**Kick-off: left below-elbow myoelectric prosthesis**

We mould and machine orthopaedic components and sell them from a catalogue to fitting clinics. The clinics want a complete adult left arm, with an electric hand and a powered wrist, for trial fittings and for teaching. Expect 2,000 a year.

**Hand and wrist**
- Pinch 90 N between the thumb and the first two fingers.
- Open to at least 90 mm, and shut from there within 1.2 s.
- Hold a grip without drawing current.
- Carry 5 kg in the fingers. Take a static 223 N at the knuckles in any direction.
- Turn the hand half round within 2 s. With a flat pack the wearer must still be able to turn it.
- The hand comes off without tools, but never by a single knock.

**Size and mass**
- At most 500 mm from elbow brim to fingertips, 90 mm across the fingers, and 1.25 kg.

**Fits**
- The wrist is the standard 50 mm size.
- The wearer draws the limb in with a sock, through standard 21 mm pull-in tube.
- Two forearm muscles, flexor and extensor, give the commands.
- We ship one socket size. The clinic adapts it to the limb with hot air.

**Supply and use**
- 7.2 V. The wearer changes the pack with one hand and no tools.
- A main switch can be worked with the arm on.
- Controller and leads must be seen and reached without taking the arm apart.
- Indoor wear, with sweat and dust but no immersion.

**Our limits**
- Our gear shop hobs straight teeth only: no bevels and no throated worm wheels.
- We have no hands to lay up laminates at this number.

**Design reasoning**

**What the loads come to**

The pinch sizes the hand. Near shut, the 90 N acts 71 mm from the finger axle and 53 mm from the thumb's, so the fingers need 6.4 N m and the thumb 4.8 N m. One motor must serve both. The link between them works on 12.0 mm at the fingers and 8.6 mm at the thumb, which turns the thumb's share into 6.7 N m. The finger axle therefore needs about 13.1 N m.

Five kilograms hung 22 mm off the forearm's axis twist the wrist with 49 N × 0.0215 m = 1.06 N m. The 223 N at the knuckles acts 69 mm ahead of the wrist bearing, which makes 15.4 N m there. At the socket's screws, some 280 mm back, it makes about 63 N m.

**A forearm built round the pull-in tube**

The tube leaves the socket's nose and bends through 84 degrees on a 35 mm radius, so it fills the middle of the forearm. The rotator and its controller end 66 mm behind the wrist face, about 26 mm short of the tube. A 61 mm pack on the axis would make the arm at least 35 mm longer. I put the pack beside the tube instead, in a frame almost flush with the shell, where the other hand reaches it.

A laminated shell is ruled out by labour. The shell is moulded in PA6-GF30, 3 mm thick, and its inside widens toward the elbow so that one long core draws. A window about 174 mm long shows the controller's last 15 mm and gives access to its plugs. Its edges lean so that the mould can form them. A second window, 62 by 23 mm on the other side, shows the far electrode's lead where it runs behind the socket; the mould's other half forms it. Under 223 N at the knuckles the shell there bends with 44 N m / 3,600 mm³ = 12 MPa, against 10 MPa without this window, and the strips between the windows flex with about 9 MPa more. Trebled at a corner, that is 63 MPa, and damp PA6-GF30 bears roughly 100 MPa.

The socket could be rigid, but it must close in above the condyles, and then neither the moulding core nor the limb would pass. Pliable TPU, 2.7 mm thick, passes both and can be reshaped warm. It lies snug in the shell, which bears the load. Six stainless sleeve nuts pass through both walls, and an M4 truss screw tightens on the end of each.

**Opening the hand with one motor**

With a fixed thumb, 48 degrees of finger travel would move the pads only 2 × 71.6 × sin 24° = 58 mm. Linking the thumb so that it swings 44 degrees the other way gives about 100 mm. Index and middle finger are rigid 7075 levers 4 mm thick, and the thumb is 6 mm. Ring and little finger are spring wires that follow and give to a knock.

A motor along the hand would need a right-angle stage, which we cannot cut. The 40 mm motor lies across the palm instead, and every stage is a spur pair: 60:12, 60:12, 42:12, 46:12 and 50:14, or 1,198 to 1. A two-speed gearbox would allow a smaller motor at the price of a shifting stage. One speed is enough: 21 mN m × 1,198 × 0.6 = 15.1 N m at the 3.2 A limit, and 10,400 rpm gives 52 degrees a second. The continuous rating is only 8.3 N m, so the motor may push for a moment but not hold.

**Holding a grip and surviving a fall**

A bought two-way roller back-lock after the second stage holds the grip without current. It bears 1.2 N m, or 57 N m at the finger axle. Something must give before that, so the last wheel runs between two dry linings: 2 × 0.35 × 1,000 N × 9 mm = 6.3 N m. That is 22.5 N m at the fingers, or 155 N of pinch near shut. The idler runs in needle bearings, and the pinion shaft, finger axle and thumb axle in bronze bushes.

There is no encoder. The controller watches current and cuts off 0.1 s after the limit. At full opening the crank pin therefore lands on a horn of the side plate every time, with up to 1.7 kN if the clutch slips.

**A short, stiff wrist**

Two ball bearings 10 mm apart would each see 1.5 kN and lengthen the wrist. One crossed roller bearing, 20 × 36 × 8 mm, takes the moment alone: 223 N + 2 × 15.4 N m / 27.7 mm = 1.3 kN against its 3.1 kN.

A 16 mm gear motor drives through a back-lock and a 48:12 pair. It gives 0.3 × 4 × 0.9 = 1.08 N m rated, at 17 rpm. The back-lock holds 4.8 N m. Three nested disc springs press a dry clutch with 680 N. It slips at 2 × 0.35 × 680 N × 8.5 mm = 4.0 N m, so the hand can be turned with a flat pack.

The hand sits on a 20 mm nose, driven by flats. Two sprung slides stand in the nose's groove, and either holds alone. Both sunken tongues must be squeezed at once, with about 16 N each.

**Making 2,000 a year**

Shell, socket, cases, frame and pads are injection moulded, which asks for draft and cored thick places. Chassis, side plate, gear case and the rigid digits are milled from 7075, with each piece's pivots bored in one set-up. Gears are hobbed and those under heavy load hardened. Link, clutch plates, release slides and leaves are cut by laser. Inner hand (2 mm) and glove (1.5 mm) are silicone, pressed round cores and stretched on.

Motors, back-locks, bearings, disc springs, linings, cells and the coaxial connector are bought.

**Wiring that parts at the wrist**

Battery, motor and electrode leads plug into the controller's cap, each kind with its own key. A four-pole coaxial plug on the wrist axis carries supply and command and parts with the hand. From there a flat lead lies in a slot of the chassis, outside the gears. The hand's slide switch, worked through the glove, feeds the regulators of both boards. With it off, or the hand removed, both drives are dead.

**Putting it together and opening it again**

Gear case, clutch, digits and rotator are built on the bench. The chassis takes gear case, clutch, thumb and middle finger in turn, then the side plate closes it. Index finger, board, finger wires and pads follow, and the skins go on last. In the forearm, the collar is bonded and the socket, with its electrodes, is pushed in and screwed. Tube and battery frame follow. The rotator enters from the wrist, held by three radial screws, and is plugged in through the window. Then hand and pack click on. The skins peel off for service; the welded pack is changed whole.

**Check against the brief**

- Pinch 90 N: to be tested. Calculation gives 15.1 N m against 13.1 N m near shut, the worst place, but it assumes 60 % gear efficiency and leaves out the skins' stiffness.
- Opening 90 mm: met, about 100 mm.
- Shutting in 1.2 s: 0.92 s unloaded; to be tested with the skins on.
- Grip without current: met by the back-lock.
- 5 kg: met in hand and wrist, at most 1.06 N m against a 4.0 N m slip at the wrist, and 2.2 N m against 22.5 N m at the finger axle. The socket's hold on the limb, here and at 223 N, is to be tested.
- 223 N: met at the wrist bearing. Sideways it acts 14 mm above the wrist's axis and twists with 3.1 N m. With 500 N on its linings the clutch would slip at 3.0 N m and the hand might turn, so the springs press with 680 N. The slip at 4.0 N m is to be measured with new and with worn linings, and must stay between 3.1 N m and the back-lock's 4.8 N m. As 0.1 mm of spring height alone moves it by up to 0.7 N m, the scatter in friction is to be added to that, and the springs shimmed if need be. Turning the hand with a flat pack takes about a third more force for it. Sideways it is also to be tested at the socket screws, because the shell's screw holes alone are marginal and the rating counts on the limb bearing on the shell. The limb's share is to be worked out first, and the wall thickened round the holes if it falls short.
- Half turn in 2 s: met at 7.2 V, 1.8 s; at 6.4 V it comes to 2.0 s before run-up and load, so a nearly flat pack isn't shown to manage it and may need a faster motor.
- Turning with a flat pack: the clutch allows it at 4.0 N m, to be tried by wearers, weaker ones too. Hand off without tools, not by one knock: met.
- Length: met, under 450 mm with the fingers open. Width: met, about 78 mm. Mass: 1,100 g by estimate, not shown until the pieces are added up.
- 50 mm wrist, 21 mm tube, two muscle sites and 7.2 V: met. Switch: not in the model yet, only the post behind it; to be tested through both skins. Access: met for the controller's end and its plugs through the first window, and through the second for the far electrode's lead, which would otherwise run on out of sight behind the socket. The hand's leads lie under the skins and the rotator motor's terminals behind the controller; the buyer is to be asked whether these count.
- One-handed pack change and hot-air fitting: to be tested with wearers and clinics.
- Sweat and dust: the skins cover the hand, which is not waterproof; to be tested. The forearm's windows are open, and so is the controller's cap round its plugs, so its board needs a sealing coat, which isn't specified yet.
- Volume: the processes suit it, but the machine hours are still to be worked out.

Three more points stay open. The open stop is struck at every full opening, so the horn's fatigue under 1.7 kN is to be calculated. In the battery frame's mould, some steel shuts on steel at only 0.6 degrees; the toolmaker must agree, or the draft must grow. Both back-locks depend on a supplier, who must confirm their 1.2 N m.

design.py (build123d, millimetres) builds the pieces and their assembly, and ends with product, the parts list, where each made piece names the folder of its shop programs. Its other words: bodies: what moves as one, the first standing still; joins: how the copies of a body hold; joints: a tree, each at 0 in the pose drawn; after: joints that move first; holds_by: the pair that keeps a setting, or hand, or load; flexible: thin and springy; stops: copies that meet at the end of a range; loops: pins that close a linkage; couples: gears, screws, belts and cables; followers: pushed along until they touch; springs: their two ends; cables: drawn only; order: each copy with the way it comes from, and how far; show: about six seconds of the product at work; stands: false if it is held, hung or bolted down; mounted: what a wall, door or bench holds; comes_out: pulls right out; pushed: stays until it is moved on; bends: pressed aside as the other moves; limbs: a latch, tab or flap that bends as part of its piece; yearly: how many are made in a year; spec: the ratings, loads, sizes and flows of such a product; turn: leaves its place by turning; drives: what moves each axis; tools: tool points with their payload. Part 1 of 5:

FILE: design.py
"""Left below-elbow myoelectric prosthesis: socket, windowed forearm shell, electric wrist rotator and gloved pinch hand.

Sizes are in the arm's frame: x from the wrist face to the fingertips, y toward the little finger, z toward the back of the hand.
Angles round the forearm run from the thumb side toward the back of the hand.
"""

import math
from bisect import bisect
from collections import defaultdict
from functools import cache

from build123d import *


ARM_RISE = 48
ARM_HEIGHT = 227.7
PRESS = 0.02  # shaft over hole in press fits
BEARING_FIT, NEEDLE_FIT = 0.012, 0.004  # shaft over the bore of the wrist bearing, m5; shaft under size in needles, h6
RUN = 0.03  # hole over shaft in running fits
BOND = 0.1  # moulded hole over what is bonded in it
PILOT = 1.75  # moulded hole for a 2.2 mm tapping screw
DRAFT, LEAST_DRAFT, SHUT_OFF, INSIDE_CORNER = 1, 0.6, 4, 0.5  # of mouldings; a window is drafted more where steel shuts on steel
LEAD_IN = 0.3
UP, DOWN = (Align.CENTER, Align.CENTER, Align.MIN), (Align.CENTER, Align.CENTER, Align.MAX)

# ---- Socket and shell. Sections as x, y from, y to, z from, z to
SHELL_RIM, SHELL_WALL, SOCKET_RIM, SOCKET_WALL, BRIM_FLARE = 2.5, 3, 3.8, 2.7, 2.2  # the pliable socket lies snug in the shell, which bears the limb's load
# Swellings on the inside of a wall, as angle, x, height, and how far they reach round the arm and along it
SHELL_BEADS = [(58, -105, 1.2, 30, 62), (-115, -110, 1, 24, 55), (0, -12, 1.3, math.inf, 34)]  # two flank the window, and one backs the collar
CONDYLE = [(313, -273, -4.2, 40, 24)]  # both walls swell out under the shell's side lobe, so that its core draws
SOCKET_HEEL = [(272, -276, 4, 24, 19)]  # the socket alone curls in behind that lobe
SOCKET_NOSE = [(0, -150, 3.2, math.inf, 8)]  # a shoulder all round for the tube
ELBOW_ROWS = [(-312, -41, 36, -3, 52), (-298, -40, 36, -14, 55), (-284, -42, 37.5, -26, 58.5), (-270, -42, 41, -36.7, 59.5), (-255, -40.4, 44.4, -39.9, 57),
              (-241, -40.8, 43.5, -41, 52), (-228, -39.8, 42.2, -40.4, 46.5), (-212, -39.1, 41.4, -39.8, 42.5)]
SHELL_ROWS = ELBOW_ROWS + [(-187, -38.2, 40.4, -39, 40.4), (-140, -36, 37, -36.8, 36.6), (-90, -32, 32, -32.2, 32.2), (-60, -29.8, 29.8, -29.8, 29.8),
                           (-34, -28.1, 28.1, -28.1, 28.1), (-14, -27.9, 27.9, -27.9, 27.9), (12, -27.7, 27.7, -27.7, 27.7)]
SOCKET_ROWS = ELBOW_ROWS + [(-192, -37.8, 40, -38.6, 40.2), (-172, -32, 34, -33, 33), (-159, -24, 25, -24.5, 25), (-149, -18, 18, -18, 18),
                            (-140, -16, 16, -16, 16), (-118, -15.5, 15.5, -15.5, 15.5)]
# Trim lines as angle, x, from the notch for the elbow's crease all the way round
SOCKET_BRIM = [(31, -216), (48, -219), (62, -228), (70, -243), (75, -260), (81, -275), (93, -285), (113, -288.5), (135, -289), (159, -288), (185, -288),
               (211, -288), (237, -289), (261, -292), (281, -295), (302, -296), (326, -288), (342, -276), (349, -260), (352, -243), (358, -228), (374, -219)]
SHELL_BRIM = [(31, -208), (51, -211), (68, -217), (85, -225), (101, -236), (116, -248), (133, -255), (152, -256), (172, -256), (191, -255), (211, -252),
              (231, -247), (251, -243), (273, -244), (290, -254), (303, -267), (321, -265), (335, -250), (343, -235), (353, -220), (371, -211)]
SOCKET_STATIONS = (-192, -178, -165, -153, -142, -131, -121)
SHELL_STATIONS = (-170, -145, -120, -95, -70, -45, -18, 12)
SOCKET_SHARES, SHELL_SHARES = [k / 8 for k in range(1, 8)], (0.14, 0.38, 0.68)  # further sections, on the way from the brim to the first station
SOCKET_END = -132.5
WINDOW_FACING, WINDOW_CORNER, WINDOW_DEPTHS = -25, 1.5, (8, 50)
WINDOW_TOP = [(28.5, -51), (31, -91), (30, -114), (26.5, -134), (18.5, -147), (2, -160), (-18.5, -173), (-35.5, -190), (-44, -209), (-48.5, -224)]
WINDOW_BOTTOM = [(-82, -225), (-73, -194), (-61, -165), (-58, -120), (-58, -75), (-54, -51)]
LEAD_WINDOW_X, LEAD_WINDOW_ASIDE, LEAD_WINDOW_LENGTH, LEAD_WINDOW_WIDTH, LEAD_WINDOW_CORNER, LEAD_WINDOW_DEPTHS = -158, -11, 60, 21, 5, (20, 50)  # opposite the first, over the far electrode's lead
SOCKET_SCREWS = [(-16, -203), (68, -201), (167, -238), (181, -205), (208, -238), (248, -228)]
TRUSS_D, TRUSS_HEAD, TRUSS_EDGE, TRUSS_LENGTH, CROSS_SPAN, CROSS_WIDTH, CROSS_DEPTH = 9.4, 2.5, 0.6, 6, 4.4, 0.9, 2.2  # JIS B 1111 M4, recess No. 2
SCREW_SEAT_D, SCREW_SEAT, SCREW_DISH = 9.8, 0.5, 18  # a flat in a shallow dish, which draws with the mould's halves; the head's dome stands proud
ANCHOR_D, ANCHOR_HEAD, ANCHOR_FLANGE, ANCHOR_NIP = 5.2, 6.8, 1.2, 0.2  # a sleeve nut through socket and shell; the screw tightens on its end, and its head sinks into the socket
ANCHOR_KNURL = 5.35  # the raised crests of a straight knurl bite in the shell's hole and hold the anchor against the screw's torque
TUBE_D, TUBE_WALL, TUBE_RADIUS, TUBE_ANGLE = 21, 2, 35, 84  # size 21 pull-in tube
TUBE_START, TUBE_FACING, TUBE_LIP = -137.5, 30, 0.6  # its lips are rounded for the sock
TUBE_SPIGOT, TUBE_BOND = 12, 0.2  # degrees that it runs on into the socket's nose, for a bonded lap of 12 mm
TUBE_NOTCH_X, TUBE_NOTCH_D = -103, 22.5  # in the window's upper edge

# ---- Electrodes, over the wrist flexors and extensors
ELECTRODE_SITES = [(137, -202), (-78, -202)]
ELECTRODE_DIMPLE, ELECTRODE_PROUD = (6.5, 26, 24), 2.5  # the socket is flattened round each, and each presses into the skin
ELECTRODE_LENGTH, ELECTRODE_WIDTH, ELECTRODE_HEIGHT, ELECTRODE_CORNER, ELECTRODE_WALL = 27, 18, 9.5, 3, 1.2
ELECTRODE_ARM, ELECTRODE_ARM_WIDTH, ELECTRODE_ARM_THICK, ELECTRODE_GIVE = 12, 4.5, 1.2, 1.6  # on its elastic arms it gives so far to the muscle
CRADLE_PROUD, CRADLE_GROOVE, CRADLE_STRETCH = 0.6, 0.35, 0.1
ELECTRODE_PEG_D, ELECTRODE_PEG_LENGTH, ELECTRODE_PEG_X, ELECTRODE_PAD = 2.5, 2.5, 23, 3.8
ELECTRODE_BOARD_Z, ELECTRODE_LID = 3.2, 1.1
ELECTRODE_TRIMMER, TRIMMER_HOLE, STOPPER_HEAD_D, STOPPER_HEAD, STOPPER_BEAD_D, STOPPER_BEAD = (-8.5, 4), 3, 4.5, 0.5, 4, 0.9
ELECTRODE_LEAD, CORE_D, CORE_PITCH, CORE_Z = (9.5, -4.5), 0.8, 1.4, 7.3
CONTACT_PITCH, CONTACT_D, CONTACT_HEAD, CONTACT_STEM = 8.5, 6.5, 0.8, 1.5
BOARD_THICK = 1

# ---- Battery, in its own frame: x along the arm, z out of its face
BATTERY_X, BATTERY_RADIUS, BATTERY_FACING, BATTERY_TILT = -114, 37.1, -52, 3.6
FAIRING = [(17, 12, 23, 6), (6, 4, 6.5, 3), (1, 1.3, 1.3, 1.3)]  # depth, and how far the shell swells beyond the frame toward elbow, wrist and sides
FAIRING_HOLLOW = [(-60, 14, 19), (-71, 17, 29), (-150, 18, 30)]  # x along the arm, half width, and height over the arm's axis
FRAME_LENGTH, FRAME_WIDTH, FRAME_END_DEPTH, FRAME_WALL, FRAME_CORNER, FRAME_EDGE = 80, 32, 10, 1.2, 1.2, 0.5
PACK_LENGTH, PACK_WIDTH, PACK_DEPTH, PACK_WALL, PACK_END, PACK_LID, PACK_PLAY = 61.4, 27.4, 14.2, 1, 2.3, 1.2, 0.25  # the cells have 1 mm to swell
CELL_LENGTH, CELL_WIDTH, CELL_THICK, CELL_X = 54, 25, 5.5, -0.3
LID_LIP, LID_LIP_DEPTH, FENCE, FENCE_RIB_Y = 0.9, 0.8, 1.15, 3.5
LATCH_THICK, LATCH_WIDTH, LATCH_DEPTH, LATCH_TRAVEL, LATCH_WALL, LATCH_PLAY = 4.3, 20, 7, 1.8, 1.2, 0.2
LATCH_NOSE, LATCH_NOSE_WIDTH, LATCH_NOSE_DEPTH, LATCH_PIN_D, LATCH_PIN_Y, LATCH_PIN_Z, LATCH_PIN_LENGTH = 1.3, 10, 2, 1.5, 7.5, -3, 8
SPRING_Z, SPRING_D, SPRING_WIRE, SPRING_POCKET, SPRING_FREE, SPRING_COILS = -3.5, 4, 0.45, 3.4, 7.3, 4
TOE_Y, TOE_WIDTH, TOE_PROUD, TOE_TOP, TOE_THICK = 11.7, 2.3, 1.2, -1.5, 1.8  # the pack is hooked in by two toes at its contact end, so it goes in one way only
PACK_SWING, PACK_RELIEF, PACK_RELIEF_Z = 15, 1.3, -5  # its latch end slopes back, to swing down into the well
FRAME_RIB_X, FRAME_RIB, FRAME_RIB_WIDTH = -37, 2.4, 28
STUD_Y, STUD_Z, STUD_HEAD_D, STUD_HEAD, STUD_D, STUD_LENGTH = 6, -5, 5, 0.4, 2, 2
LEAF_THICK, LEAF_WIDTH, LEAF_RADIUS, LEAF_FOOT, LEAF_BLADE, LEAF_TIP, LEAF_LEAN, LEAF_KINK = 0.3, 4.6, 0.6, 6.5, 10.6, 1.6, 7, 45
LEAF_SCREW_X, LEAF_HOLE, LEAF_FREE = 36.3, 2.4, 4  # degrees that the blade stands nearer the stud than it sits
EJECTOR_X, EJECTOR_WIDTH, EJECTOR_RADIUS, EJECTOR_FOOT, EJECTOR_BLADE, EJECTOR_FREE = -6, 7, 1.2, 10, 22.5, 8  # lifts the freed end of the pack by 2 mm
EYE_X, EYE_D, EYE_LENGTH = 24, 2.8, 3  # a strap that holds the leads under the frame
EJECTOR_BRIDGE, FRAME_SKIN = 2.5, 1.5
FRAME_CORES = [(36.5, 0, 4, 7.4), *[(x, side * y, *size) for side in (-1, 1) for x, y, *size in ((36.5, 11.4, 4, 6.2), (-34, 13, 3, 3))]]  # x, y, length, width
LATCH_CORE_Y, LATCH_CORE = 4.4, 2.2

# ---- Wrist rotator
COLLAR_D, COLLAR_BORE, COLLAR_LENGTH = 50, 46.5, 22  # size 50 lamination collar
COLLAR_GROOVES, COLLAR_GROOVE, COLLAR_GROOVE_DEPTH = (3.5, 12, 17), 2, 0.5
LOCK_RING, LOCK_RING_BORE, LOCK_SCREW_RADIUS, LOCK_SCREWS, LOCK_THREAD = 2, 31, 20.6, 6, 6
WRIST_BORE, WRIST_OD, WRIST_WIDTH, WRIST_PITCH_D, WRIST_ROLLER = 20, 36, 8, 27.7, 3  # crossed roller bearing
HOUSING_SHOULDER, HOUSING_FLOOR, HOUSING_BORE, RING_NIP = 7.5, 2.5, 33, 0.2  # the narrowest bearing, 0.1 under size, still stands proud for the lock ring to clamp
BRIDGE_THICK, BRIDGE_BORE, BRIDGE_RELIEF_D, BRIDGE_RELIEF = 2, 25.4, 28.6, 0.3  # carries the tip of the pinion's shaft
RADIAL_SCREW_X, RADIAL_SCREW_ANGLES, RADIAL_SCREW_SEAT, RADIAL_HOLE, RADIAL_SINK = -15.5, (60, 180, 300), 27.6, 3.4, 6.8
SPINDLE_FLANGE_D, SPINDLE_FLANGE, SPINDLE_BORE, SPINDLE_BORE_X, SPINDLE_WAY = 22.4, 1.2, 11, -1.5, 6.6
SPUR_FACE, WRIST_WHEEL_FACE = 4.5, 5.3
SPUR_MODULE, SPUR_SHIFT, SPUR_BACKLASH = 0.5, 0.3, 0.05
WRIST_TEETH = (12, 48)
WRIST_MOTOR_D, WRIST_MOTOR_LENGTH, WRIST_MOTOR_BOSS, WRIST_MOTOR_SCREWS, WRIST_SHAFT, WRIST_FLAT_LENGTH = 16, 33, 8, 12.4, 5, 3.4
MOTOR_BOSS_HEIGHT, MOTOR_THREAD = 1.5, 4.2
# Two dry linings under 680 N let the hand slip round at 4 N m: above the 3.1 N m of a sideways pull at the knuckles and the motor's 1.7 N m, and under the 4.8 N m that the back-lock holds
SLIP_LINING_D, SLIP_LINING_BORE, SLIP_LINING, SLIP_WEB, SLIP_PLATE, SLIP_WEAR = 20, 14, 0.5, 1.2, 1.21, 0.25
SLIP_TAIL_D, SLIP_FLATS, SLIP_ROOM_D, SLIP_ROOM = 10, 8.6, 18, 1
SLIP_DISC_BORE, SLIP_DISC_THICK, SLIP_DISC_FITTED, SLIP_DISCS = 10.2, 0.5, 0.8, 3  # 1.15 high when free; nested, and 0.1 mm either way moves the slip by less than 0.7 N m, so that they need no setting
CLIP_GROOVE_D, CLIP_GROOVE, CLIP_LAND, CLIP_THICK, CLIP_WIDTH, CLIP_LUG, CLIP_LUG_WIDTH, CLIP_GAP, CLIP_HOLE = 9.6, 1.1, 0.6, 1, 1.8, 3.3, 3, 2.4, 1.5  # DIN 471

# ---- Back-locks of wrist and grip: rollers that turn with the motor either way, and jam when the load drives
LOCK_D, LOCK_LENGTH, LOCK_BOSS, LOCK_HUB_D = 16, 6, 8, 6
LOCK_SHAFT_D, LOCK_SHAFT_FLAT, LOCK_SHAFT, LOCK_TIP_D, WRIST_TIP, GRIP_TIP = 3, 2.5, 7.3, 2, 1.8, 3  # the flat is measured across

# Either slide alone holds the hand: it comes off only when both tongues are squeezed through the glove, with 16 N each
NOSE_D, NOSE_NECK, NOSE_HEAD, NOSE_CONE, NOSE_TIP_D, NOSE_FLATS = 20, 16.6, 3, 2.2, 16.4, 17
NECK_ROOM, NECK_LEAD = 0.2, 0.25  # each side of the slides, and the chamfer that leads them in
RELEASE_THICK, RELEASE_SIDE, RELEASE_HEEL, RELEASE_SHOULDER, RELEASE_ARM, RELEASE_TRAVEL, RELEASE_PLAY = 2.35, 13.5, -12, 19.5, 3.2, 1.9, 0.1
RELEASE_ELBOW, RELEASE_CORNER, RELEASE_HORN, RELEASE_SIDE_PLAY = 7, 1.6, -4.5, 0.15
TONGUE_WIDTH, TONGUE_END, DISH_RADIUS, DISH_FLOOR = 9, 24.8, 12, 22.5  # each tongue lies sunk in a dish, which a fingertip enters and a table's edge does not
RETURN_D, RETURN_WIRE, RETURN_COILS, RETURN_FREE, RETURN_LENGTH, RETURN_Z, RETURN_NOTCH, RETURN_RELIEF = 3, 0.5, 10, 12.3, 9.5, 9, 2.5, 2.1
COAX_FLANGE_D, COAX_FLANGE, COAX_SEAT_D, COAX_SEAT, COAX_STEM_D, COAX_STEM, COAX_PIN_D, COAX_PIN = 13, 1.5, 11, 1.2, 6, 15.3, 5, 14
COAX_SOCKET_D, COAX_SOCKET, COAX_SPIGOT_D, COAX_SPIGOT, COAX_FLOAT, COAX_POLES, COAX_PITCH = 10, 14, 8, 2.5, 0.2, 4, 2.6  # its sprung contacts take up the runout
LEAD_WAY = 5  # for the flat lead from the socket to the hand board

# ---- Controller behind the rotator
CONTROLLER_D, CONTROLLER_FLAT, CONTROLLER_WALL, CONTROLLER_FOOT, CONTROLLER_END, CAP_DEPTH = 36, 13.5, 1.2, 2.6, -66, 5.5
CONTROLLER_SEAM, CONTROLLER_LIP, CONTROLLER_LAP, CONTROLLER_POST_D, CONTROLLER_PIER = -42, 1, 2, 4.3, 5.4  # the seam lies under the shell, beyond the window
CONTROLLER_FEET, CONTROLLER_POSTS = [(-11, -6.5), (-5.5, 11.5)], [(-1.5, -9.3), (1, 13.8)]
PLUG_SITES = [(-12.3, 0.6), (-8.3, -7.8), (5.5, 0.6), (5.5, -7.8)]  # battery, rotator motor, two electrodes
PLUG_WIDTH, PLUG_THICK, PLUG_HEAD, SOCKET_HEIGHT = 7, 4, 5.3, 5.5
POWER_KEY, MOTOR_KEY, ELECTRODE_KEY = -2, 2, 0  # no plug enters a socket of another kind

# ---- Hand base and bulkhead
BASE_D, BASE_BACK, BASE_BOSS_D, BASE_RIM = 50, 0.5, 25, 1.5
BEAD_X, BEAD_WIDTH, BEAD_ROOT, BEAD_GAP = 4, 3, 47, 16
BASE_SCREWS, BASE_COUNTERBORE, BASE_THREAD = [(-12, 16.4), (12, 16.4), (0, -20.3)], 3.2, 7
BULKHEAD_D, BULKHEAD_BACK, BULKHEAD_STEP, BULKHEAD_SEAT, BULKHEAD_FRONT = 47, 10, 14, 17, 22

# ---- Grip drive: motor, two spur stages, back-lock, two more, slip clutch, pinion and sector, all in lithium grease but the clutch
# The motor lies across the palm, so that spur stages do without the bevel pair
MOTOR_AT, MOTOR_Y, MOTOR_D, MOTOR_LENGTH, MOTOR_BOSS, MOTOR_SCREWS, MOTOR_WAY = (22.7, -10.5), 16.5, 16, 40, 7, 12, 16.6
MOTOR_SHAFT_D, MOTOR_SHAFT_FLAT, MOTOR_SHAFT = 2, 1.7, 5.9
FINE_MODULE, FINE_BACKLASH, FINE_TEETH, FIRST_FACE, SECOND_FACE, GEAR_GAP = 0.4, 0.04, (12, 60), 2.5, 4, 0.2
CLUSTER_PIN_D, CLUSTER_PIN_LENGTH, CLUSTER_SPIGOT, CLUSTER_FLAT = 2, 15.8, 4, 3.6  # the wheel slips on to a flat, and leaves the pinion's bore as reamed
LOCK_TEETH, LOCK_MESH, TIP_BUSH_D = (12, 42), 73, 5  # the angle from the idler to the back-lock
IDLER_MODULE, IDLER_TEETH, IDLER_MESH, IDLER_FLAT = 0.6, (12, 46), -76.5, 5.2  # the angle from the clutch to the idler
IDLER_BEARING, TAIL_BEARING, NEEDLE_D, NEEDLE_CUP = (6, 10, 6, 12), (4, 8, 8, 8), 1.5, 0.5  # HK0606 and HK0408: bore, outside, width, needles
GRIP_MODULE, GRIP_BACKLASH = 0.8, 0.07
SECTOR_TEETH, SECTOR_SHIFT, SECTOR_MESH = (14, 50), 0.25, 192
SECTOR_TURN, SECTOR_SPAN = 195, (-6.25, 2.25)  # the angle of one tooth, and the span in teeth from it; the sector ends in whole teeth, which pass under the inner hand
WHEEL_FACE, WHEEL_WEB, LINING_D, LINING_BORE, LINING_THICK, CLUTCH_PLATE = 6, 1.8, 22, 14, 0.8, 1.52
CLUTCH_D, CLUTCH_PITCH, CLUTCH_FLATS, CLUTCH_NUT, CLUTCH_NUT_FLATS = 9, 0.75, 7, 2, 12
WASHER_D, WASHER_THICK, WASHER_PLAY, WASHER_TAB_WIDTH, WASHER_TAB_RADIUS, WASHER_TAB_ANGLE = 14, 0.61, 0.2, 4, 0.3, 100
DISC_D, DISC_BORE, DISC_THICK, DISC_FITTED, DISCS = 18, 9.2, 1, 1.16, 3  # 1.4 high when free; stacked in series
CASE_Y, CASE_ROOM_Y, CASE_STEP_Y, CASE_WALL = 19.5, 11, 12, 1.2
CASE_SCREWS, CASE_THREAD, CASE_DOWELS, DOWEL_D, DOWEL_LENGTH = [(27.5, 5), (53.3, 12.5), (32.5, -18.5)], 8, [(27.5, 10.5), (55, 6)], 2.5, 8
COVER_SCREWS, COVER_WALL, COVER_EAR, COVER_THREAD = [(36, -15.5), (52.5, 19)], 0.9, 1.5, 5

# ---- Chassis and digits. Points as x, z; outlines as circles x, z, radius that they wrap (negative: a hollow)
FINGER_PIVOT, FINGER_CRANK, FINGER_CRANK_ANGLE = (63, 14), 13, -25
THUMB_PIVOT, THUMB_CRANK, THUMB_CRANK_ANGLE = (41, -26), 10, 145
GRIP_RANGE = (-6, 42)  # from touching tips to 100 mm of opening; a full pinch takes 2 degrees more, and squeezes the 7 mm of skin between the pads to 4
SHUT_STOP = -10  # there the bare pads all but meet, so with the skins on it takes nothing from the pinch
STOP_HOLLOW, OPEN_HORN, SHUT_HORN = 4.5, (3.2, 6), (1.2, 8)  # radii and degrees of the side plate's horns, which stop the crank pin both ways
HORN_BACK = (68, 15, 12.5)  # an arch behind the open horn, which stops the running motor at each full opening
PINCH, WRIST_LOAD = 90, 223  # newtons
CHEEK_Y, CHEEK_BACK_Y, AXLE_BOSS_Y, BELLY_Y, BELLY_Z, PLATE_Y = 2, 6, -3.5, -7, -13.5, -19.5
PLATE_THICK, PLATE_BOSS, PLATE_BOSS_D, PLATE_SCREWS, PIVOT_BOSS = 4, 1.2, 4.6, [(18.5, 10), (18.5, 4)], 6.5
POST_AT, POST_D, POST_SPIGOT_D, POST_SPIGOT = (48, -17.5), 6, 4.6, 1.5
AXLE_D, AXLE_END_Y, AXLE_THREAD, BUSH_D, BUSH_LENGTH, BUSH_FLANGE_D, BUSH_FLANGE = 6, 29, 8, 8, 4, 9.5, 0.45  # the sector's teeth pass the flange beside the pinion
SHAFT_GAP = 0.3  # the pinion shaft ends short of the gear case, so that its shoulder bears on the bush
PIN_D, PIN_JOURNAL, PIN_HEAD_D, PIN_HEAD = 4, 5, 7, 0.9
CRANK_SEAT = 5  # the crank pin through the sector, past the horns and up to the index finger
SECTOR_Y, SECTOR_THICK, SECTOR_BORE, FINGER_THICK, FINGER_YS, THUMB_THICK, THUMB_SEAT, THUMB_COLLAR_D = -12, 7, 6.1, 4, (-24.5, -4), 6, 7, 8.5
LINK_THICK, LINK_EYE, LINK_WIDTH, LINK_SKEW, BOW_WIRE = 2.66, 4.3, 4.8, 0.5, 0.8  # the link's shank lies askew, to pass the post and the finger axle
BOW_PRELOAD = 8  # degrees that the crown of the bow spring is bent further than it sits
FINGER_BACK, FINGER_FRONT = [(63, 20.5), (86, 17), (103, 5.5), (115, -10)], [(108, -13), (97, -3), (85, 4.5), (75, 4)]
THUMB_BACK, THUMB_FRONT = [(78, -60), (61, -56), (43, -39), (30, -22)], [(46, -22), (53.5, -35), (63, -46), (76, -52.5)]
LEVER_RADIUS = 16
FINGER_HOLES = [(84, 11, 6), (92, 7.5, 5.5), (99, 2.5, 5), (104.5, -3, 4), (109, -9, 3)]
THUMB_HOLES = [(47, -35, 5), (52.5, -41.5, 5), (58.5, -47.5, 5), (65.5, -52, 4.5), (72.5, -54.7, 4), (79, -56.2, 3)]
FINGER_TIP, FINGER_TIP_ANGLE, THUMB_TIP, THUMB_TIP_ANGLE = (117.3, -24), -77, (90, -56.3), -5
TANG_NECK, TANG_WIDTH, TANG_LENGTH, PAD_NOSE, PAD_STRETCH = 3.7, 4.5, 10.5, 0.44, 0.2  # the nose's radius is that share of the thickness
TIP_PAD, THUMB_PAD = (10, 10, 14), (16, 9, 12.5)  # width, thickness, length; they fill the tips of the inner hand, and the thumb's faces both fingers'
WIRE_D, WIRE_HOLE, WIRE_RADIUS, WIRE_YS = 2.5, 2.55, 10, (14.5, 25.5)
RING_WIRE = [(85, 14.5, 9.5), (102, 14.3, -3), (111, 13.7, -20), (114.5, 13.5, -30)]
LITTLE_WIRE = [(70, 25.5, 11), (79, 33, 7), (94, 33, -1), (105, 32, -16)]
HAND_BOARD_AT, HAND_BOARD_CORNER, HAND_BOARD_CORNERS = (39, 3), 3, [(-12.5, 4.5), (13, 11), (13, -4.5), (7.5, -10.5), (-12.5, -10.5)]
HAND_BOARD_SCREWS, HAND_BOARD_SOCKETS = [(-12.5, 4.5), (7.5, -10.5)], [(-10.3, -5), (-0.4, -8.6)]
BOARD_POST_AT, BOARD_POST_D = (52.5, 12.3), 3  # behind the switch

# ---- Skin of the hand
GLOVE_WALL, INNER_HAND_WALL, GLOVE_PLAY, GLOVE_STRETCH = 1.5, 2, 0.1, 0.3
WIRE_CHANNEL, SOLID_FINGERS = 4, [(97, 4.5), (130, 4.5), (130, 45), (84, 45)]
CUFF_X, PINKING_TEETH, PINKING_DEPTH, INNER_HAND_X = -30, 42, 1.3, 1
WRIST_ROWS = [(-58, 27), (-44, 29.9), (-30, 29.9), (-15, 29.7), (0, 29.7)]  # x, radius
# Rings of points on the skin, each across the back from the thumb side and back across the palm
PALM_RINGS = [
    [(15, -28, 13), (14, -22, 21), (15, -15, 26), (15, -5, 29), (15, 6, 29), (15, 16, 26), (15, 23, 21), (15, 29, 13), (15, 32, 3), (13, 31, -6),
     (14, 28, -15), (13, 22, -22), (14, 14, -28), (14, 4, -31), (13, -6, -31), (13, -15, -29), (13, -23, -23), (13, -28, -15), (14, -31, -5), (15, -31, 3)],
    [(28, -30, 14), (28, -23, 23), (29, -13, 29), (30, -3, 31), (29, 7, 30), (29, 16, 28), (29, 26, 22), (28, 32, 14), (27, 35, 4), (27, 34, -7),
     (26, 30, -15), (26, 24, -23), (26, 16, -29), (26, 7, -34), (25, -4, -37), (25, -15, -37), (26, -24, -33), (27, -31, -23), (29, -34, -10), (28, -33, 4)],
    [(44, -33, 16), (44, -24, 27), (44, -15, 31), (44, -2, 33), (44, 7, 32), (44, 19, 29), (44, 28, 24), (44, 36, 15), (44, 39, 5), (41, 38, -3),
     (38, 33, -13), (38, 26, -21), (37, 18, -28), (38, 10, -35), (36, -1, -43), (37, -11, -48), (38, -24, -45), (38, -32, -33), (39, -35, -18), (42, -36, -1)],
]
KNUCKLE_RINGS = [
    [(60, -34, 20), (59, -25, 30), (59, -14, 33), (59, -1, 33), (59, 9, 32), (59, 21, 29), (59, 31, 24), (59, 38, 15),
     (59, 39, 3), (62, 32, -5), (64, 20, -7), (62, 7, -9), (60, -2, -11), (61, -12, -9), (59, -27, -8), (56, -34, -2)],
    [(75, -34, 22), (74, -22, 32), (76, -12, 32), (74, -4, 32), (74, 11, 29), (74, 18, 27), (72, 30, 23), (70, 38, 16),
     (68, 39, 6), (69, 32, -2), (73, 18, -3), (72, 12, -3), (71, -3, -3), (72, -12, -2), (69, -25, -2), (69, -34, 5)],
    [(86, -34, 20), (89, -21, 21), (89, -13, 20), (89, 0, 19), (88, 8, 17), (88, 20, 14), (85, 28, 14), (81, 38, 13),
     (78, 38, 1), (78, 28, -1), (79, 20, -1), (82, 8, 0), (85, 0, 0.5), (85, -13, 0.5), (85, -21, 0), (83, -34, 3)],
]
THENAR_RING = [
     (48, -33, -24), (53, -27, -23), (57, -7, -23), (57, 1, -25), (56, 6, -19), (54, 19, -16), (53, 29, -12), (53, 36, -5),
     (45, 33, -12), (46, 27, -18), (46, 18, -25), (51, 7, -32), (56, 0, -44), (49, -9, -54), (49, -24, -53), (52, -32, -42)]
# Digits, as sections: x, z of the upper side; x, z of the lower side; y from, y to
THUMB_ROWS = [(65, -39, 62, -62, -29.5, -2.5), (79, -46, 78, -66.5, -28.5, -3.5), (94, -46.5, 93, -66.5, -29, -3), (102.5, -49.5, 102, -67, -28, -4), (108, -55.5, 108, -66, -24, -8)]
FINGER_ROWS = [
    [(100, 16.5, 89, -3.5, -36.5, -17), (111, 6.5, 96, -9, -36, -17), (120, -6.5, 102, -16.5, -35.5, -16.5), (126, -21, 107, -26.5, -35.5, -17), (128, -32, 110, -35, -35.5, -17.5), (128, -40, 115, -41, -32.5, -20.5)],
    [(101, 17, 90, -3.5, -15.5, 4), (112, 7, 97, -9, -15.5, 3.5), (121, -6, 102.5, -16.5, -15.5, 3.5), (127, -21, 107, -26.5, -15, 3.5), (129, -32, 110.5, -35, -15, 3), (129, -40, 115.5, -41, -12, 0)],
    [(100, 13.5, 88, -7, 5, 23.5), (110, 3, 95, -13, 5, 23.5), (117, -10, 101, -20.5, 5, 22.5), (121, -23, 105, -28, 5, 22), (120, -32, 111, -35, 8, 19)],
    [(94, 10, 84, -6, 25, 41), (104, 1, 91, -12, 25, 41), (111, -10, 96, -17, 24, 40), (111, -19, 103, -23, 26.5, 37)],
]
# Nails, as x, y, z of the middle, the angle that they face, length and width
NAILS, NAIL_DEPTH = [(128, -26, -33, 2, 12, 10.5), (129, -6.5, -33, 2, 12, 10.5), (121, 13.5, -26, 0, 10.5, 9.5), (111, 32, -13, 8, 8.5, 8), (101, -16, -67, -90, 13, 12)], 0.3
# Creases inside the joints of the digits, as x, z where they cross the inner side, the angle toward the back, y from and y to
CREASES = [(99, -13, 35, -40, 4.3), (106, -27, 15, -40, 4.3), (97, -16, 35, 4.3, 24.3), (93, -14, 35, 24.3, 44), (87, -46, -90, -32, 0)]
WRINKLES = [(x, -22, 90, -40, -8) for x in (9, 11, 13)] + [(x, -67, 90, -32, 0) for x in (82, 85, 88)]  # at the wrist, and over the thumb's knuckle
CREASE_WIDTH, CREASE_REACH = 0.8, 9


# ---- Plane geometry

def reach(start, length, angle):
    return start[0] + length * math.cos(math.radians(angle)), start[1] + length * math.sin(math.radians(angle))


def heading(start, end):
    return math.degrees(math.atan2(end[1] - start[1], end[0] - start[0]))


def lean(height, angle=DRAFT):
    return height * math.tan(math.radians(angle))


def centres(teeth, module=SPUR_MODULE):
    return module * sum(teeth) / 2


def tip_radius(teeth, shift, module=SPUR_MODULE):
    return module * (teeth / 2 + 1 + shift)


def wrapped(circles):
    """Lines and arcs of a band laid clockwise round circles (x, y, radius); it passes a negative radius on its other side, and a zero one as a corner."""
    runs = []
    for a, b in zip(circles, circles[1:] + circles[:1]):
        side = heading(a, b) + 90 + math.degrees(math.asin((b[2] - a[2]) / math.dist(a[:2], b[:2])))
        runs.append((reach(a, a[2], side), reach(b, b[2], side), side))
    edges = []
    for (_, arrive, before), (leave, end, after), circle in zip(runs[-1:] + runs, runs, circles):
        if circle[2]:
            swing = (before - after) % 360 if circle[2] > 0 else -((after - before) % 360)
            edges.append(Edge.make_three_point_arc(arrive, reach(circle, circle[2], before - swing / 2), leave))
        edges.append(Edge.make_line(leave, end))
    return edges


def eased(points, radius):
    """Circles that round the inner corners of a line of points, for a band that runs along it."""
    circles = []
    for a, b, c in zip(points, points[1:], points[2:]):
        turn = (heading(a, b) - heading(b, c) + 180) % 360 - 180
        signed = math.copysign(radius, turn)
        circles.append((*reach(b, signed / math.cos(math.radians(turn / 2)), heading(a, b) - turn / 2 - 90), signed))
    return circles


def outline(circles):
    face = Face(Wire(wrapped(circles)))
    return face if face.normal_at().Z > 0 else -face


def half_section(points):
    """Half the section of a round piece, from points radius, z."""
    with BuildSketch(Plane.XZ) as sketch:
        Polygon(*points, align=None)
    return sketch.sketch


def stepped(steps, start=0.0, chamfers=(LEAD_IN, LEAD_IN), inward=1):
    """Points radius, z along steps (diameter, length), chamfered at both ends; inward is -1 for a bore."""
    points = []
    for d, length in steps:
        points += [(d / 2, start), (d / 2, start := start + length)]
    (r0, z0), (r1, z1) = points[0], points[-1]
    first = [(r0 - inward * chamfers[0], z0), (r0, z0 + chamfers[0])] if chamfers[0] else points[:1]
    last = [(r1, z1 - chamfers[1]), (r1 - inward * chamfers[1], z1)] if chamfers[1] else points[-1:]
    return first + points[1:-1] + last


def round_body(outside, bore=None):
    return half_section(outside + (bore[::-1] if bore else [(0, outside[-1][1]), (0, outside[0][1])]))


def edges_at(piece, z):
    return piece.edges().filter_by(lambda edge: all(abs((edge @ t).Z - z) < 1e-3 for t in (0, 0.5, 1)))


def gear_outline(teeth, shift, module=SPUR_MODULE, backlash=SPUR_BACKLASH):
    """Involute teeth of 20 degrees, one centred on +X."""
    pressure, pitch = math.radians(20), module * teeth / 2
    base, root, tip = pitch * math.cos(pressure), pitch + module * (shift - 1.25), tip_radius(teeth, shift, module)
    involute = lambda a: math.tan(a) - a
    half = lambda r: math.degrees((module * (math.pi / 2 + 2 * shift * math.tan(pressure)) - backlash) / (2 * pitch) + involute(pressure) - involute(math.acos(min(base / r, 1))))
    foot, edges = max(base, root + 0.3 * module), []
    for k in range(teeth):
        at = lambda r, side, tooth=k: reach((0, 0), r, tooth * 360 / teeth + side * half(r))
        for side in (-1, 1):
            edges.append(Edge.make_three_point_arc(at(foot, side), at((foot + tip) / 2, side), at(tip, side)))
        edges.append(Edge.make_three_point_arc(at(tip, -1), at(tip, 0), at(tip, 1)))
        edges.append(Edge.make_three_point_arc(at(foot, 1), at(root, 0, k + 0.5), at(foot, -1, k + 1)))
    face = Face(Wire(edges))
    return face if face.normal_at().Z > 0 else -face


# ---- Places that follow from the sizes

SHAFT_AT = reach(FINGER_PIVOT, centres(SECTOR_TEETH, GRIP_MODULE), SECTOR_MESH)
IDLER_AT = reach(SHAFT_AT, centres(IDLER_TEETH, IDLER_MODULE), IDLER_MESH)
LOCK_AT = reach(IDLER_AT, centres(LOCK_TEETH), LOCK_MESH)
FINE_CENTRES = centres(FINE_TEETH, FINE_MODULE)
CLUSTER_AT = reach(MOTOR_AT, FINE_CENTRES, heading(MOTOR_AT, LOCK_AT) + math.degrees(math.acos(math.dist(MOTOR_AT, LOCK_AT) / (2 * FINE_CENTRES))))
MOTOR_HOLES = [reach(MOTOR_AT, MOTOR_SCREWS / 2, side) for side in (90, -90)]
LOCK_HOLES = [reach(LOCK_AT, MOTOR_SCREWS / 2, LOCK_MESH + side) for side in (0, 180)]
LOCK_Y = CASE_Y - LOCK_LENGTH
FIRST_Y = CASE_Y + GEAR_GAP + FIRST_FACE
SECOND_Y = FIRST_Y + GEAR_GAP + SECOND_FACE
FINGER_PIN = reach(FINGER_PIVOT, FINGER_CRANK, FINGER_CRANK_ANGLE)
THUMB_PIN = reach(THUMB_PIVOT, THUMB_CRANK, THUMB_CRANK_ANGLE)
LINK_LENGTH, LINK_ANGLE = math.dist(THUMB_PIN, FINGER_PIN), heading(THUMB_PIN, FINGER_PIN)
LINK_Y = SECTOR_Y + 0.1 + LINK_THICK
BOW_Y = LINK_Y + 0.05 + BOW_WIRE / 2
PLATE_FACE_Y = PLATE_Y - PLATE_THICK
HAND_BOARD_HOLES = [(HAND_BOARD_AT[0] + x, HAND_BOARD_AT[1] + z) for x, z in HAND_BOARD_SCREWS]
DISC_Y = SECTOR_Y + 0.5
WEB_Y = DISC_Y + DISCS * DISC_FITTED + CLUTCH_PLATE + LINING_THICK + WHEEL_WEB / 2
WHEEL_Y = WEB_Y + WHEEL_FACE / 2
WRIST_MOTOR_AT = (centres(WRIST_TEETH), 0)
WRIST_MOTOR_HOLES = [reach(WRIST_MOTOR_AT, WRIST_MOTOR_SCREWS / 2, side) for side in (90, -90)]
WRIST_BEARING_X = -LOCK_RING - WRIST_WIDTH
HOUSING_X, HOUSING_LENGTH = WRIST_BEARING_X - BRIDGE_THICK - HOUSING_SHOULDER, HOUSING_SHOULDER + BRIDGE_THICK + WRIST_WIDTH - RING_NIP
WRIST_MOTOR_X = HOUSING_X - LOCK_LENGTH
WRIST_GEAR_X = HOUSING_X + LOCK_SHAFT - SPUR_FACE
SLIP_WEB_X = WRIST_BEARING_X - SPINDLE_FLANGE - SLIP_LINING - SLIP_WEB
SLIP_PLATE_X = SLIP_WEB_X - SLIP_LINING - SLIP_PLATE
CLIP_X = SLIP_PLATE_X - SLIP_DISC_FITTED - (SLIP_DISCS - 1) * SLIP_DISC_THICK - CLIP_THICK
RELEASE_X = BULKHEAD_BACK - RELEASE_THICK - RELEASE_PLAY
DRIVE_FLOOR = BULKHEAD_BACK + NOSE_HEAD + 0.2
RETURN_X, RETURN_Y = BULKHEAD_BACK - RETURN_D / 2 - 0.1, RELEASE_HEEL + RETURN_NOTCH - RETURN_LENGTH
ANCHOR_SEAT = SHELL_WALL + SOCKET_WALL - ANCHOR_NIP  # under the shell's face
ANCHOR_NECK, ANCHOR_LENGTH = ANCHOR_SEAT - SHELL_WALL, ANCHOR_SEAT - SCREW_SEAT
WRIST_BOARD_X = CONTROLLER_END + CAP_DEPTH
WRIST_BOARD_SCREWS = [(-y, z) for y, z in CONTROLLER_POSTS]
WELL_LENGTH, WELL_WIDTH, FRAME_DEPTH = PACK_LENGTH + 2 * PACK_PLAY, PACK_WIDTH + 2 * PACK_PLAY, PACK_DEPTH + FRAME_WALL
LATCH_X = -WELL_LENGTH / 2 - LATCH_WALL
SPRING_LENGTH = LATCH_TRAVEL + SPRING_POCKET
SPRING_X = LATCH_X - LATCH_THICK - LATCH_TRAVEL
LEAF_MID = LEAF_RADIUS + LEAF_THICK / 2
LEAF_X = PACK_LENGTH / 2 + STUD_HEAD + LEAF_THICK / 2 + LEAF_MID + LEAF_BLADE * math.sin(math.radians(LEAF_LEAN))  # its crest touches the stud
EJECTOR_RISE = math.degrees(math.asin(FRAME_WALL / EJECTOR_BLADE))  # its tip touches the pack
PACK_PIVOT = (WELL_LENGTH / 2, 0, TOE_TOP + 0.1)  # the edge of the lip over the toes
EYE_Z = -FRAME_DEPTH - EYE_D / 2
BATTERY = Pos(BATTERY_X, 0, 0) * Rot(90 - BATTERY_FACING, 0, 0) * Pos(0, 0, BATTERY_RADIUS) * Rot(0, BATTERY_TILT, 0)
TUBE = Pos(TUBE_START, 0, 0) * Rot(180 - TUBE_FACING, 0, 0) * Pos(0, TUBE_RADIUS, 0)


# ---- Sculpted surfaces: a net of four-sided panels through given points, smoothed into one skin

def mix(points, weights):
    return tuple(sum(p[i] * w for p, w in zip(points, weights)) / sum(weights) for i in range(3))


def panels(rings):
    return [(a[k - 1], a[k], b[k], b[k - 1]) for a, b in zip(rings, rings[1:]) for k in range(len(a))]


def strip(upper, lower):
    return [(upper[k], upper[k + 1], lower[k + 1], lower[k]) for k in range(len(upper) - 1)]


def sides(ring):
    return ring[:len(ring) // 2], ring[::-1][:len(ring) // 2]


def handles(net, through):
    """Points, Bezier handles and normals of the smooth surface that passes through the net's points."""
    fans = defaultdict(list)
    for panel in net:
        for k in range(4):
            fans[panel[k]].append((panel[k - 3], panel[k - 2], panel[k - 1]))
    cage = through
    for _ in range(20):
        inner = {(p, c[0]): mix([cage[v] for v in (p, *c)], (len(fan), 2, 1, 2)) for p, fan in fans.items() for c in fan}
        on = {p: mix([inner[p, c[0]] for c in fan], [1] * len(fan)) for p, fan in fans.items()}
        cage = {p: mix((cage[p], through[p], on[p]), (1, 1.5, -1.5)) for p in cage}
    edge = {(p, c[2]): mix((inner[p, c[0]], inner[p, c[2]]), (1, 1)) for p, fan in fans.items() for c in fan}
    normal = {p: sum(((Vector(edge[p, c[2]]) - on[p]).cross(Vector(edge[p, c[0]]) - on[p]) for c in fan), Vector()).normalized() for p, fan in fans.items()}
    return on, edge, inner, normal


def skin_faces(net, inset=0.0):
    """A face for each panel of a closed net, on its surface or inset under it."""
    on, edge, inner, normal = handles(net, {p: p for panel in net for p in panel})
    if inset:
        on, edge, inner, normal = handles(net, {p: tuple(Vector(on[p]) - normal[p] * inset) for p in on})
    return [Face.make_bezier_surface([[on[a], edge[a, b], edge[b, a], on[b]], [edge[a, d], inner[a, b], inner[b, c], edge[b, c]],
                                      [edge[d, a], inner[d, a], inner[c, d], edge[c, b]], [on[d], edge[d, c], edge[c, d], on[c]]]) for a, b, c, d in net]


def skin(net, inset=0.0):
    return Solid(Shell(skin_faces(net, inset)))


def oval(row, across, count):
    """count points round a section, the first across of them over its upper side."""
    x1, z1, x0, z0, y0, y1 = row
    turns = [math.tau * (k - (across - 1) / 2) / count for k in range(count)]
    return [((x1 + x0 + math.cos(t) * (x1 - x0)) / 2, (y0 + y1 + math.sin(t) * (y1 - y0)) / 2, (z1 + z0 + math.cos(t) * (z1 - z0)) / 2) for t in turns]


def digit(root, rows):
    rings = [root] + [oval(row, len(root) // 2, len(root)) for row in rows]
    return panels(rings) + strip(*sides(rings[-1]))


@cache
def hand_net():
    (back, palm), (knuckles, pads), (web, heel) = sides(KNUCKLE_RINGS[0]), sides(KNUCKLE_RINGS[-1]), sides(THENAR_RING)
    wrist = [oval((x, r, x, -r, -r, r), 8, 20) for x, r in WRIST_ROWS]
    net = panels(wrist + PALM_RINGS + [back + [palm[-1], web[-1]] + heel[::-1] + [web[0], palm[0]]])
    net += [((WRIST_ROWS[0][0] - 14, 0, 0), wrist[0][k], wrist[0][k - 1], wrist[0][k - 2]) for k in range(0, 20, 2)]
    net += panels(KNUCKLE_RINGS) + strip(palm, web) + strip(web[3:], heel[3:]) + digit(web[:4] + heel[3::-1], THUMB_ROWS)
    for k, rows in zip(range(0, 8, 2), FINGER_ROWS):
        net += digit([knuckles[k], knuckles[k + 1], pads[k + 1], pads[k]], rows) + strip(knuckles[k + 1:k + 3], pads[k + 1:k + 3])
    return net


@cache
def hand_form(inset):
    return skin(hand_net(), inset)


def row_at(rows, x):
    """A section between the rows, on a smooth curve through them."""
    k = min(max(bisect([row[0] for row in rows], x), 1), len(rows) - 1)
    before, a, b, after = rows[max(k - 2, 0)], rows[k - 1], rows[k], rows[min(k + 1, len(rows) - 1)]
    step = b[0] - a[0]
    t = (x - a[0]) / step
    return [(1 + 2 * t) * (1 - t) ** 2 * a[i] + t * t * (3 - 2 * t) * b[i]
            + step * t * (1 - t) * ((1 - t) * (b[i] - before[i]) / (b[0] - before[0]) - t * (after[i] - a[i]) / (after[0] - a[0])) for i in range(1, 5)]


def on_arm(rows, angle, x, inset=0.0):
    """The plane that lies inset under the forearm's surface at that angle and x, its Z pointing out."""
    def point(angle, x):
        y0, y1, z0, z1 = row_at(rows, x)
        return Vector(x, (y0 + y1 - (y1 - y0) * math.cos(math.radians(angle))) / 2, (z0 + z1 + (z1 - z0) * math.sin(math.radians(angle))) / 2)

    normal = (point(angle, x + 2) - point(angle, x - 2)).cross(point(angle + 2, x) - point(angle - 2, x)).normalized()
    return Plane(point(angle, x) - normal * inset, x_dir=Vector(1, 0, 0) - normal * normal.X, z_dir=normal)


def swelling(swells, angle, x):
    return sum(height * math.exp(-((((angle - at_angle + 180) % 360 - 180) / round_arm) ** 2 + ((x - at_x) / along) ** 2) ** 1.5) for at_angle, at_x, height, round_arm, along in swells)


def sleeve(rows, brim, shares, stations, rim, wall, beads, dimples, inset=0.0, flare=0.0):
    """Rings of points on a wall round the forearm: from the last station along its outside, over its rounded brim, which is rim thick, and back inside.
    Beads thicken it, and dimples move both its faces in."""
    arc = 0.7  # mm of girth a degree

    def point(angle, x, depth):
        return tuple(on_arm(rows, angle, x, depth + swelling(dimples, angle, x)).origin)

    columns = []
    for k, (angle, x) in enumerate(brim):
        (a0, x0), (a1, x1) = brim[k - 1], brim[(k + 1) % len(brim)]
        edge, even = Vector(angle * arc, x), brim[0][0] + 360 * k / len(brim)
        line = Edge.make_bezier(edge, edge + Vector(x0 - x1, (a1 - a0) % 360 * arc).normalized() * 12, (even * arc, x + (stations[0] - x) * 0.5), (even * arc, stations[0]))
        runs = [rim / 2, 1.7 * rim] + [1.7 * rim + (line.length - 1.7 * rim) * share for share in shares]
        spots = [(p.X / arc, p.Y, max(1 - run / 8, 0) ** 2) for run in runs for p in [line @ (run / line.length)]] + [(even, s, 0) for s in stations]
        columns.append([point(a, s, inset - flare * near) for a, s, near in spots[::-1]] + [point(angle, x, inset + rim / 2 - flare)]
                       + [point(a, s, inset + wall + swelling(beads, a, s) - (wall - rim + 0.6 * flare) * near) for a, s, near in spots])
    return list(zip(*columns))

def shell_rings():
    return sleeve(SHELL_ROWS, SHELL_BRIM, SHELL_SHARES, SHELL_STATIONS, SHELL_RIM, SHELL_WALL, SHELL_BEADS, CONDYLE)


def socket_rings():
    dimples = CONDYLE + SOCKET_HEEL + [(*site, *ELECTRODE_DIMPLE) for site in ELECTRODE_SITES]
    return sleeve(SOCKET_ROWS, SOCKET_BRIM, SOCKET_SHARES, SOCKET_STATIONS, SOCKET_RIM, SOCKET_WALL, SOCKET_NOSE, dimples, SHELL_WALL, BRIM_FLARE)


def wall_net(rings):
    return panels(rings + rings[:1])


def window_outline(depth):
    """The window's edge as seen from the arm's axis, on a plane that far out; its ends lean apart."""
    middle, half = (WINDOW_TOP[0][1] + WINDOW_TOP[-1][1]) / 2, (WINDOW_TOP[0][1] - WINDOW_TOP[-1][1]) / 2
    spread = 1 + lean(depth - COLLAR_D / 2, SHUT_OFF) / half
    top, bottom = ([(middle + (x - middle) * spread, depth * math.tan(math.radians(angle - WINDOW_FACING))) for angle, x in edge] for edge in (WINDOW_TOP, WINDOW_BOTTOM))
    steps = [[-x for _, x in WINDOW_TOP], [x for _, x in WINDOW_BOTTOM]]
    wire = Wire([Edge.make_spline([Vector(p) for p in top], parameters=steps[0]), Edge.make_line(top[-1], bottom[0]),
                 Edge.make_spline([Vector(p) for p in bottom], parameters=steps[1]), Edge.make_line(bottom[-1], top[0])])
    face = Face(wire)
    return Rot(90 - WINDOW_FACING, 0, 0) * Pos(0, 0, depth) * face.fillet_2d(WINDOW_CORNER, face.vertices())


SCREW_PLANES = [on_arm(SHELL_ROWS, *site) for site in SOCKET_SCREWS]
ELECTRODE_PLANES = [on_arm(SOCKET_ROWS, *site, SHELL_WALL + SOCKET_WALL + ELECTRODE_DIMPLE[0] + ELECTRODE_PROUD) for site in ELECTRODE_SITES]
RADIAL_PLANES = [Plane((RADIAL_SCREW_X, *reach((0, 0), RADIAL_SCREW_SEAT, angle)), x_dir=(1, 0, 0), z_dir=(0, *reach((0, 0), 1, angle))) for angle in RADIAL_SCREW_ANGLES]


# ---- Forearm

TUBE_END = Plane.YZ.rotated((0, 0, -TUBE_SPIGOT))


def tube_seat():
    with BuildPart() as seat:
        with BuildSketch(TUBE_END):
            with Locations((-TUBE_RADIUS, 0)):
                Circle((TUBE_D + TUBE_BOND) / 2)
        revolve(axis=Axis.Z, revolution_arc=3 * TUBE_SPIGOT)
    return TUBE * seat.part


def frame_section(depth, margin=0.0):
    """The battery frame's outline that far under its face. Its elbow end leans more, as its seat in the shell must."""
    side, end = lean(depth, LEAST_DRAFT) - margin, lean(depth, BATTERY_TILT + DRAFT) - margin
    with BuildSketch(Plane.XY.offset(-depth)) as section:
        with Locations(((end - side) / 2, 0)):
            RectangleRounded(FRAME_LENGTH - side - end, FRAME_WIDTH - 2 * side, FRAME_CORNER + margin)
    return section.sketch


def battery_fairing():
    """The swelling of the shell that carries the battery frame."""
    with BuildPart() as fairing:
        for depth, elbow, wrist, side in FAIRING:
            with BuildSketch(Plane(BATTERY).offset(-depth)):
                with Locations(((wrist - elbow) / 2, 0)):
                    RectangleRounded(FRAME_LENGTH + elbow + wrist, FRAME_WIDTH + 2 * side, FRAME_CORNER + side)
        loft()
        for x in (-187, -140, -90, -40):
            y0, y1, z0, z1 = row_at(SHELL_ROWS, x)
            with BuildSketch(Plane.YZ.offset(x)):
                with Locations(((y0 + y1) / 2, (z0 + z1) / 2)):
                    Ellipse((y1 - y0 - SHELL_WALL) / 2, (z1 - z0 - SHELL_WALL) / 2)
        loft(mode=Mode.SUBTRACT)
    return fairing.part


def fairing_hollow():
    """Cores the fairing out from inside."""
    with BuildPart() as hollow:
        for x, half, height in FAIRING_HOLLOW:
            with BuildSketch(Rot(90 - BATTERY_FACING, 0, 0) * Plane.YZ.offset(x).location):
                RectangleRounded(half, height, SHELL_WALL, align=(Align.MAX, Align.MIN))
        loft(ruled=True)
    return hollow.part


def tube_notch():
    with BuildPart() as notch:
        with BuildSketch(Pos(TUBE_NOTCH_X, 0, 0) * Rot(90 - TUBE_FACING, 0, 0) * Pos(0, 0, TUBE_D)):
            Circle(TUBE_NOTCH_D / 2)
        extrude(amount=TUBE_D)
    return notch.part


def shell_openings():
    """The window with its notch for the tube, and the seats of the battery frame and the screws."""
    notch = tube_notch()
    with BuildPart() as openings:
        loft([window_outline(depth) for depth in WINDOW_DEPTHS], ruled=True)
        add(notch)
        loft([BATTERY * frame_section(depth, BOND) for depth in (FRAME_DEPTH + 4, -4)], ruled=True)
        with Locations(*[plane.offset(-SCREW_SEAT) for plane in SCREW_PLANES]):
            Cone(SCREW_SEAT_D / 2, SCREW_SEAT_D, lean(SCREW_SEAT_D / 2, SCREW_DISH), align=UP)
    return openings.part


def lead_window():
    """The second window; the mould's other half forms it."""
    with BuildPart() as window:
        for depth in LEAD_WINDOW_DEPTHS:
            spread = 2 * lean(depth - LEAD_WINDOW_DEPTHS[0], SHUT_OFF)
            with BuildSketch(Plane.XY.offset(depth)):
                RectangleRounded(LEAD_WINDOW_LENGTH + spread, LEAD_WINDOW_WIDTH + spread, LEAD_WINDOW_CORNER)
        loft(ruled=True)
    return Pos(LEAD_WINDOW_X, 0, 0) * Rot(-90 - WINDOW_FACING, 0, 0) * Pos(0, LEAD_WINDOW_ASIDE, 0) * window.part


def collar_seat():
    """The wrist face, and the bonding seat and shoulder for the collar."""
    depth, radius = LOCK_RING + COLLAR_LENGTH, (COLLAR_D + BOND) / 2
    with BuildPart() as seat:
        with Locations(Plane.YZ):
            Cone(radius, radius + lean(depth, LEAST_DRAFT), depth, align=DOWN)
            Cylinder(0.7 * COLLAR_D, COLLAR_D, align=UP)
    return seat.part


def make_forearm_shell():
    wall, fairing, rooms = skin(wall_net(shell_rings())), battery_fairing(), [shell_openings(), lead_window(), fairing_hollow(), collar_seat()]
    with BuildPart() as shell:
        add([wall, fairing])
        add(rooms, mode=Mode.SUBTRACT)
        with Locations(*SCREW_PLANES):
            Hole((ANCHOR_D + BOND) / 2, 2 * SHELL_WALL)
        with Locations(*[plane.offset(1) for plane in RADIAL_PLANES]):
            CounterSinkHole(RADIAL_HOLE / 2, RADIAL_SINK / 2 + 1, 2 * SHELL_WALL, 90)
    return shell.part


def round_electrode(margin):
    """Length, width and corner of an outline that far outside the electrode's."""
    return ELECTRODE_LENGTH + 2 * margin, ELECTRODE_WIDTH + 2 * margin, ELECTRODE_CORNER + margin


ARM_SPAN, ARM_TOP = ELECTRODE_LENGTH + 2 * ELECTRODE_ARM, ELECTRODE_PROUD + ELECTRODE_ARM_THICK


def electrode_pad():
    """A raised rim round an electrode, and a rib behind its arms."""
    with BuildPart() as pad:
        with BuildSketch(Plane.XY.offset(ARM_TOP)):
            RectangleRounded(*round_electrode(CRADLE_PROUD + 2.4))
            SlotOverall(ARM_SPAN + 3, ELECTRODE_ARM_WIDTH + 3.5)
        extrude(amount=ELECTRODE_PAD)
    return pad.part


def electrode_window():
    with BuildPart() as window:
        with BuildSketch(Plane.XY.offset(-2)):
            RectangleRounded(*round_electrode(CRADLE_PROUD + 0.3))
        extrude(amount=16)
        with Locations((ELECTRODE_LENGTH / 2, ELECTRODE_LEAD[1], CORE_Z - CORE_D)):  # groove for the lead
            Box(ELECTRODE_LENGTH + 3, 2 * CORE_PITCH + CORE_D + 0.4, 5, align=UP)
    return window.part


def cradle_seat():
    """On the skin side: the cradle's arms lie free up to their pegs."""
    with BuildPart() as seat:
        for length, top in ((ARM_SPAN + 0.6, ARM_TOP), (2 * ELECTRODE_PEG_X - ELECTRODE_PEG_D - 2, ARM_TOP + ELECTRODE_GIVE)):
            with BuildSketch(Plane.XY.offset(top)):
                Rectangle(length, ELECTRODE_ARM_WIDTH + 0.6)
            extrude(amount=-9)
        with Locations((0, 0, ARM_TOP)):
            with GridLocations(2 * ELECTRODE_PEG_X, 0, 2, 1):
                Cylinder((ELECTRODE_PEG_D + BOND) / 2, 2 * ELECTRODE_PEG_LENGTH + 0.6)
    return seat.part


def at_electrodes(*shapes):
    return [plane.location * shape for plane in ELECTRODE_PLANES for shape in shapes]


def socket_nose():
    """The socket's end face, and the tube's seat in it."""
    seat = tube_seat()
    with BuildPart() as nose:
        with Locations(Plane.YZ.offset(SOCKET_END)):
            Cylinder(TUBE_D, 2 * TUBE_D, align=UP)
        add(seat)
    return nose.part


def make_inner_socket():
    wall, pads, rooms = skin(wall_net(socket_rings())), at_electrodes(electrode_pad()), [socket_nose(), *at_electrodes(electrode_window(), cradle_seat())]
    with BuildPart() as socket:
        add([wall, *pads])
        add(rooms, mode=Mode.SUBTRACT)
        with Locations(*SCREW_PLANES):
            Hole(ANCHOR_D / 2, 2 * ANCHOR_SEAT)
    return socket.part


def make_pull_in_tube():
    with BuildPart() as tube:
        with BuildSketch(TUBE_END):
            with Locations((-TUBE_RADIUS, 0)):
                Circle(TUBE_D / 2)
                Circle(TUBE_D / 2 - TUBE_WALL, mode=Mode.SUBTRACT)
        revolve(axis=Axis.Z, revolution_arc=TUBE_SPIGOT + TUBE_ANGLE)
        inner_end, mouth = tube.faces().filter_by(GeomType.PLANE).sort_by(Axis.X)
        fillet([*mouth.edges(), *inner_end.inner_wires()[0].edges()], TUBE_LIP)
    return tube.part


ANCHOR_PROFILE = stepped([(ANCHOR_HEAD, ANCHOR_FLANGE), (ANCHOR_D, ANCHOR_NECK), (ANCHOR_KNURL, ANCHOR_LENGTH - ANCHOR_NECK)], -ANCHOR_FLANGE, (0.8, LEAD_IN))


def make_socket_anchor():
    with BuildPart() as anchor:
        revolve(round_body(ANCHOR_PROFILE), Axis.Z)
        Hole(4 / 2)  # M4
    return anchor.part


# ---- Electrodes: the skin side lies on z = 0

ELECTRODE_ROOM, ELECTRODE_RIM = round_electrode(-ELECTRODE_WALL), ELECTRODE_HEIGHT - ELECTRODE_LID
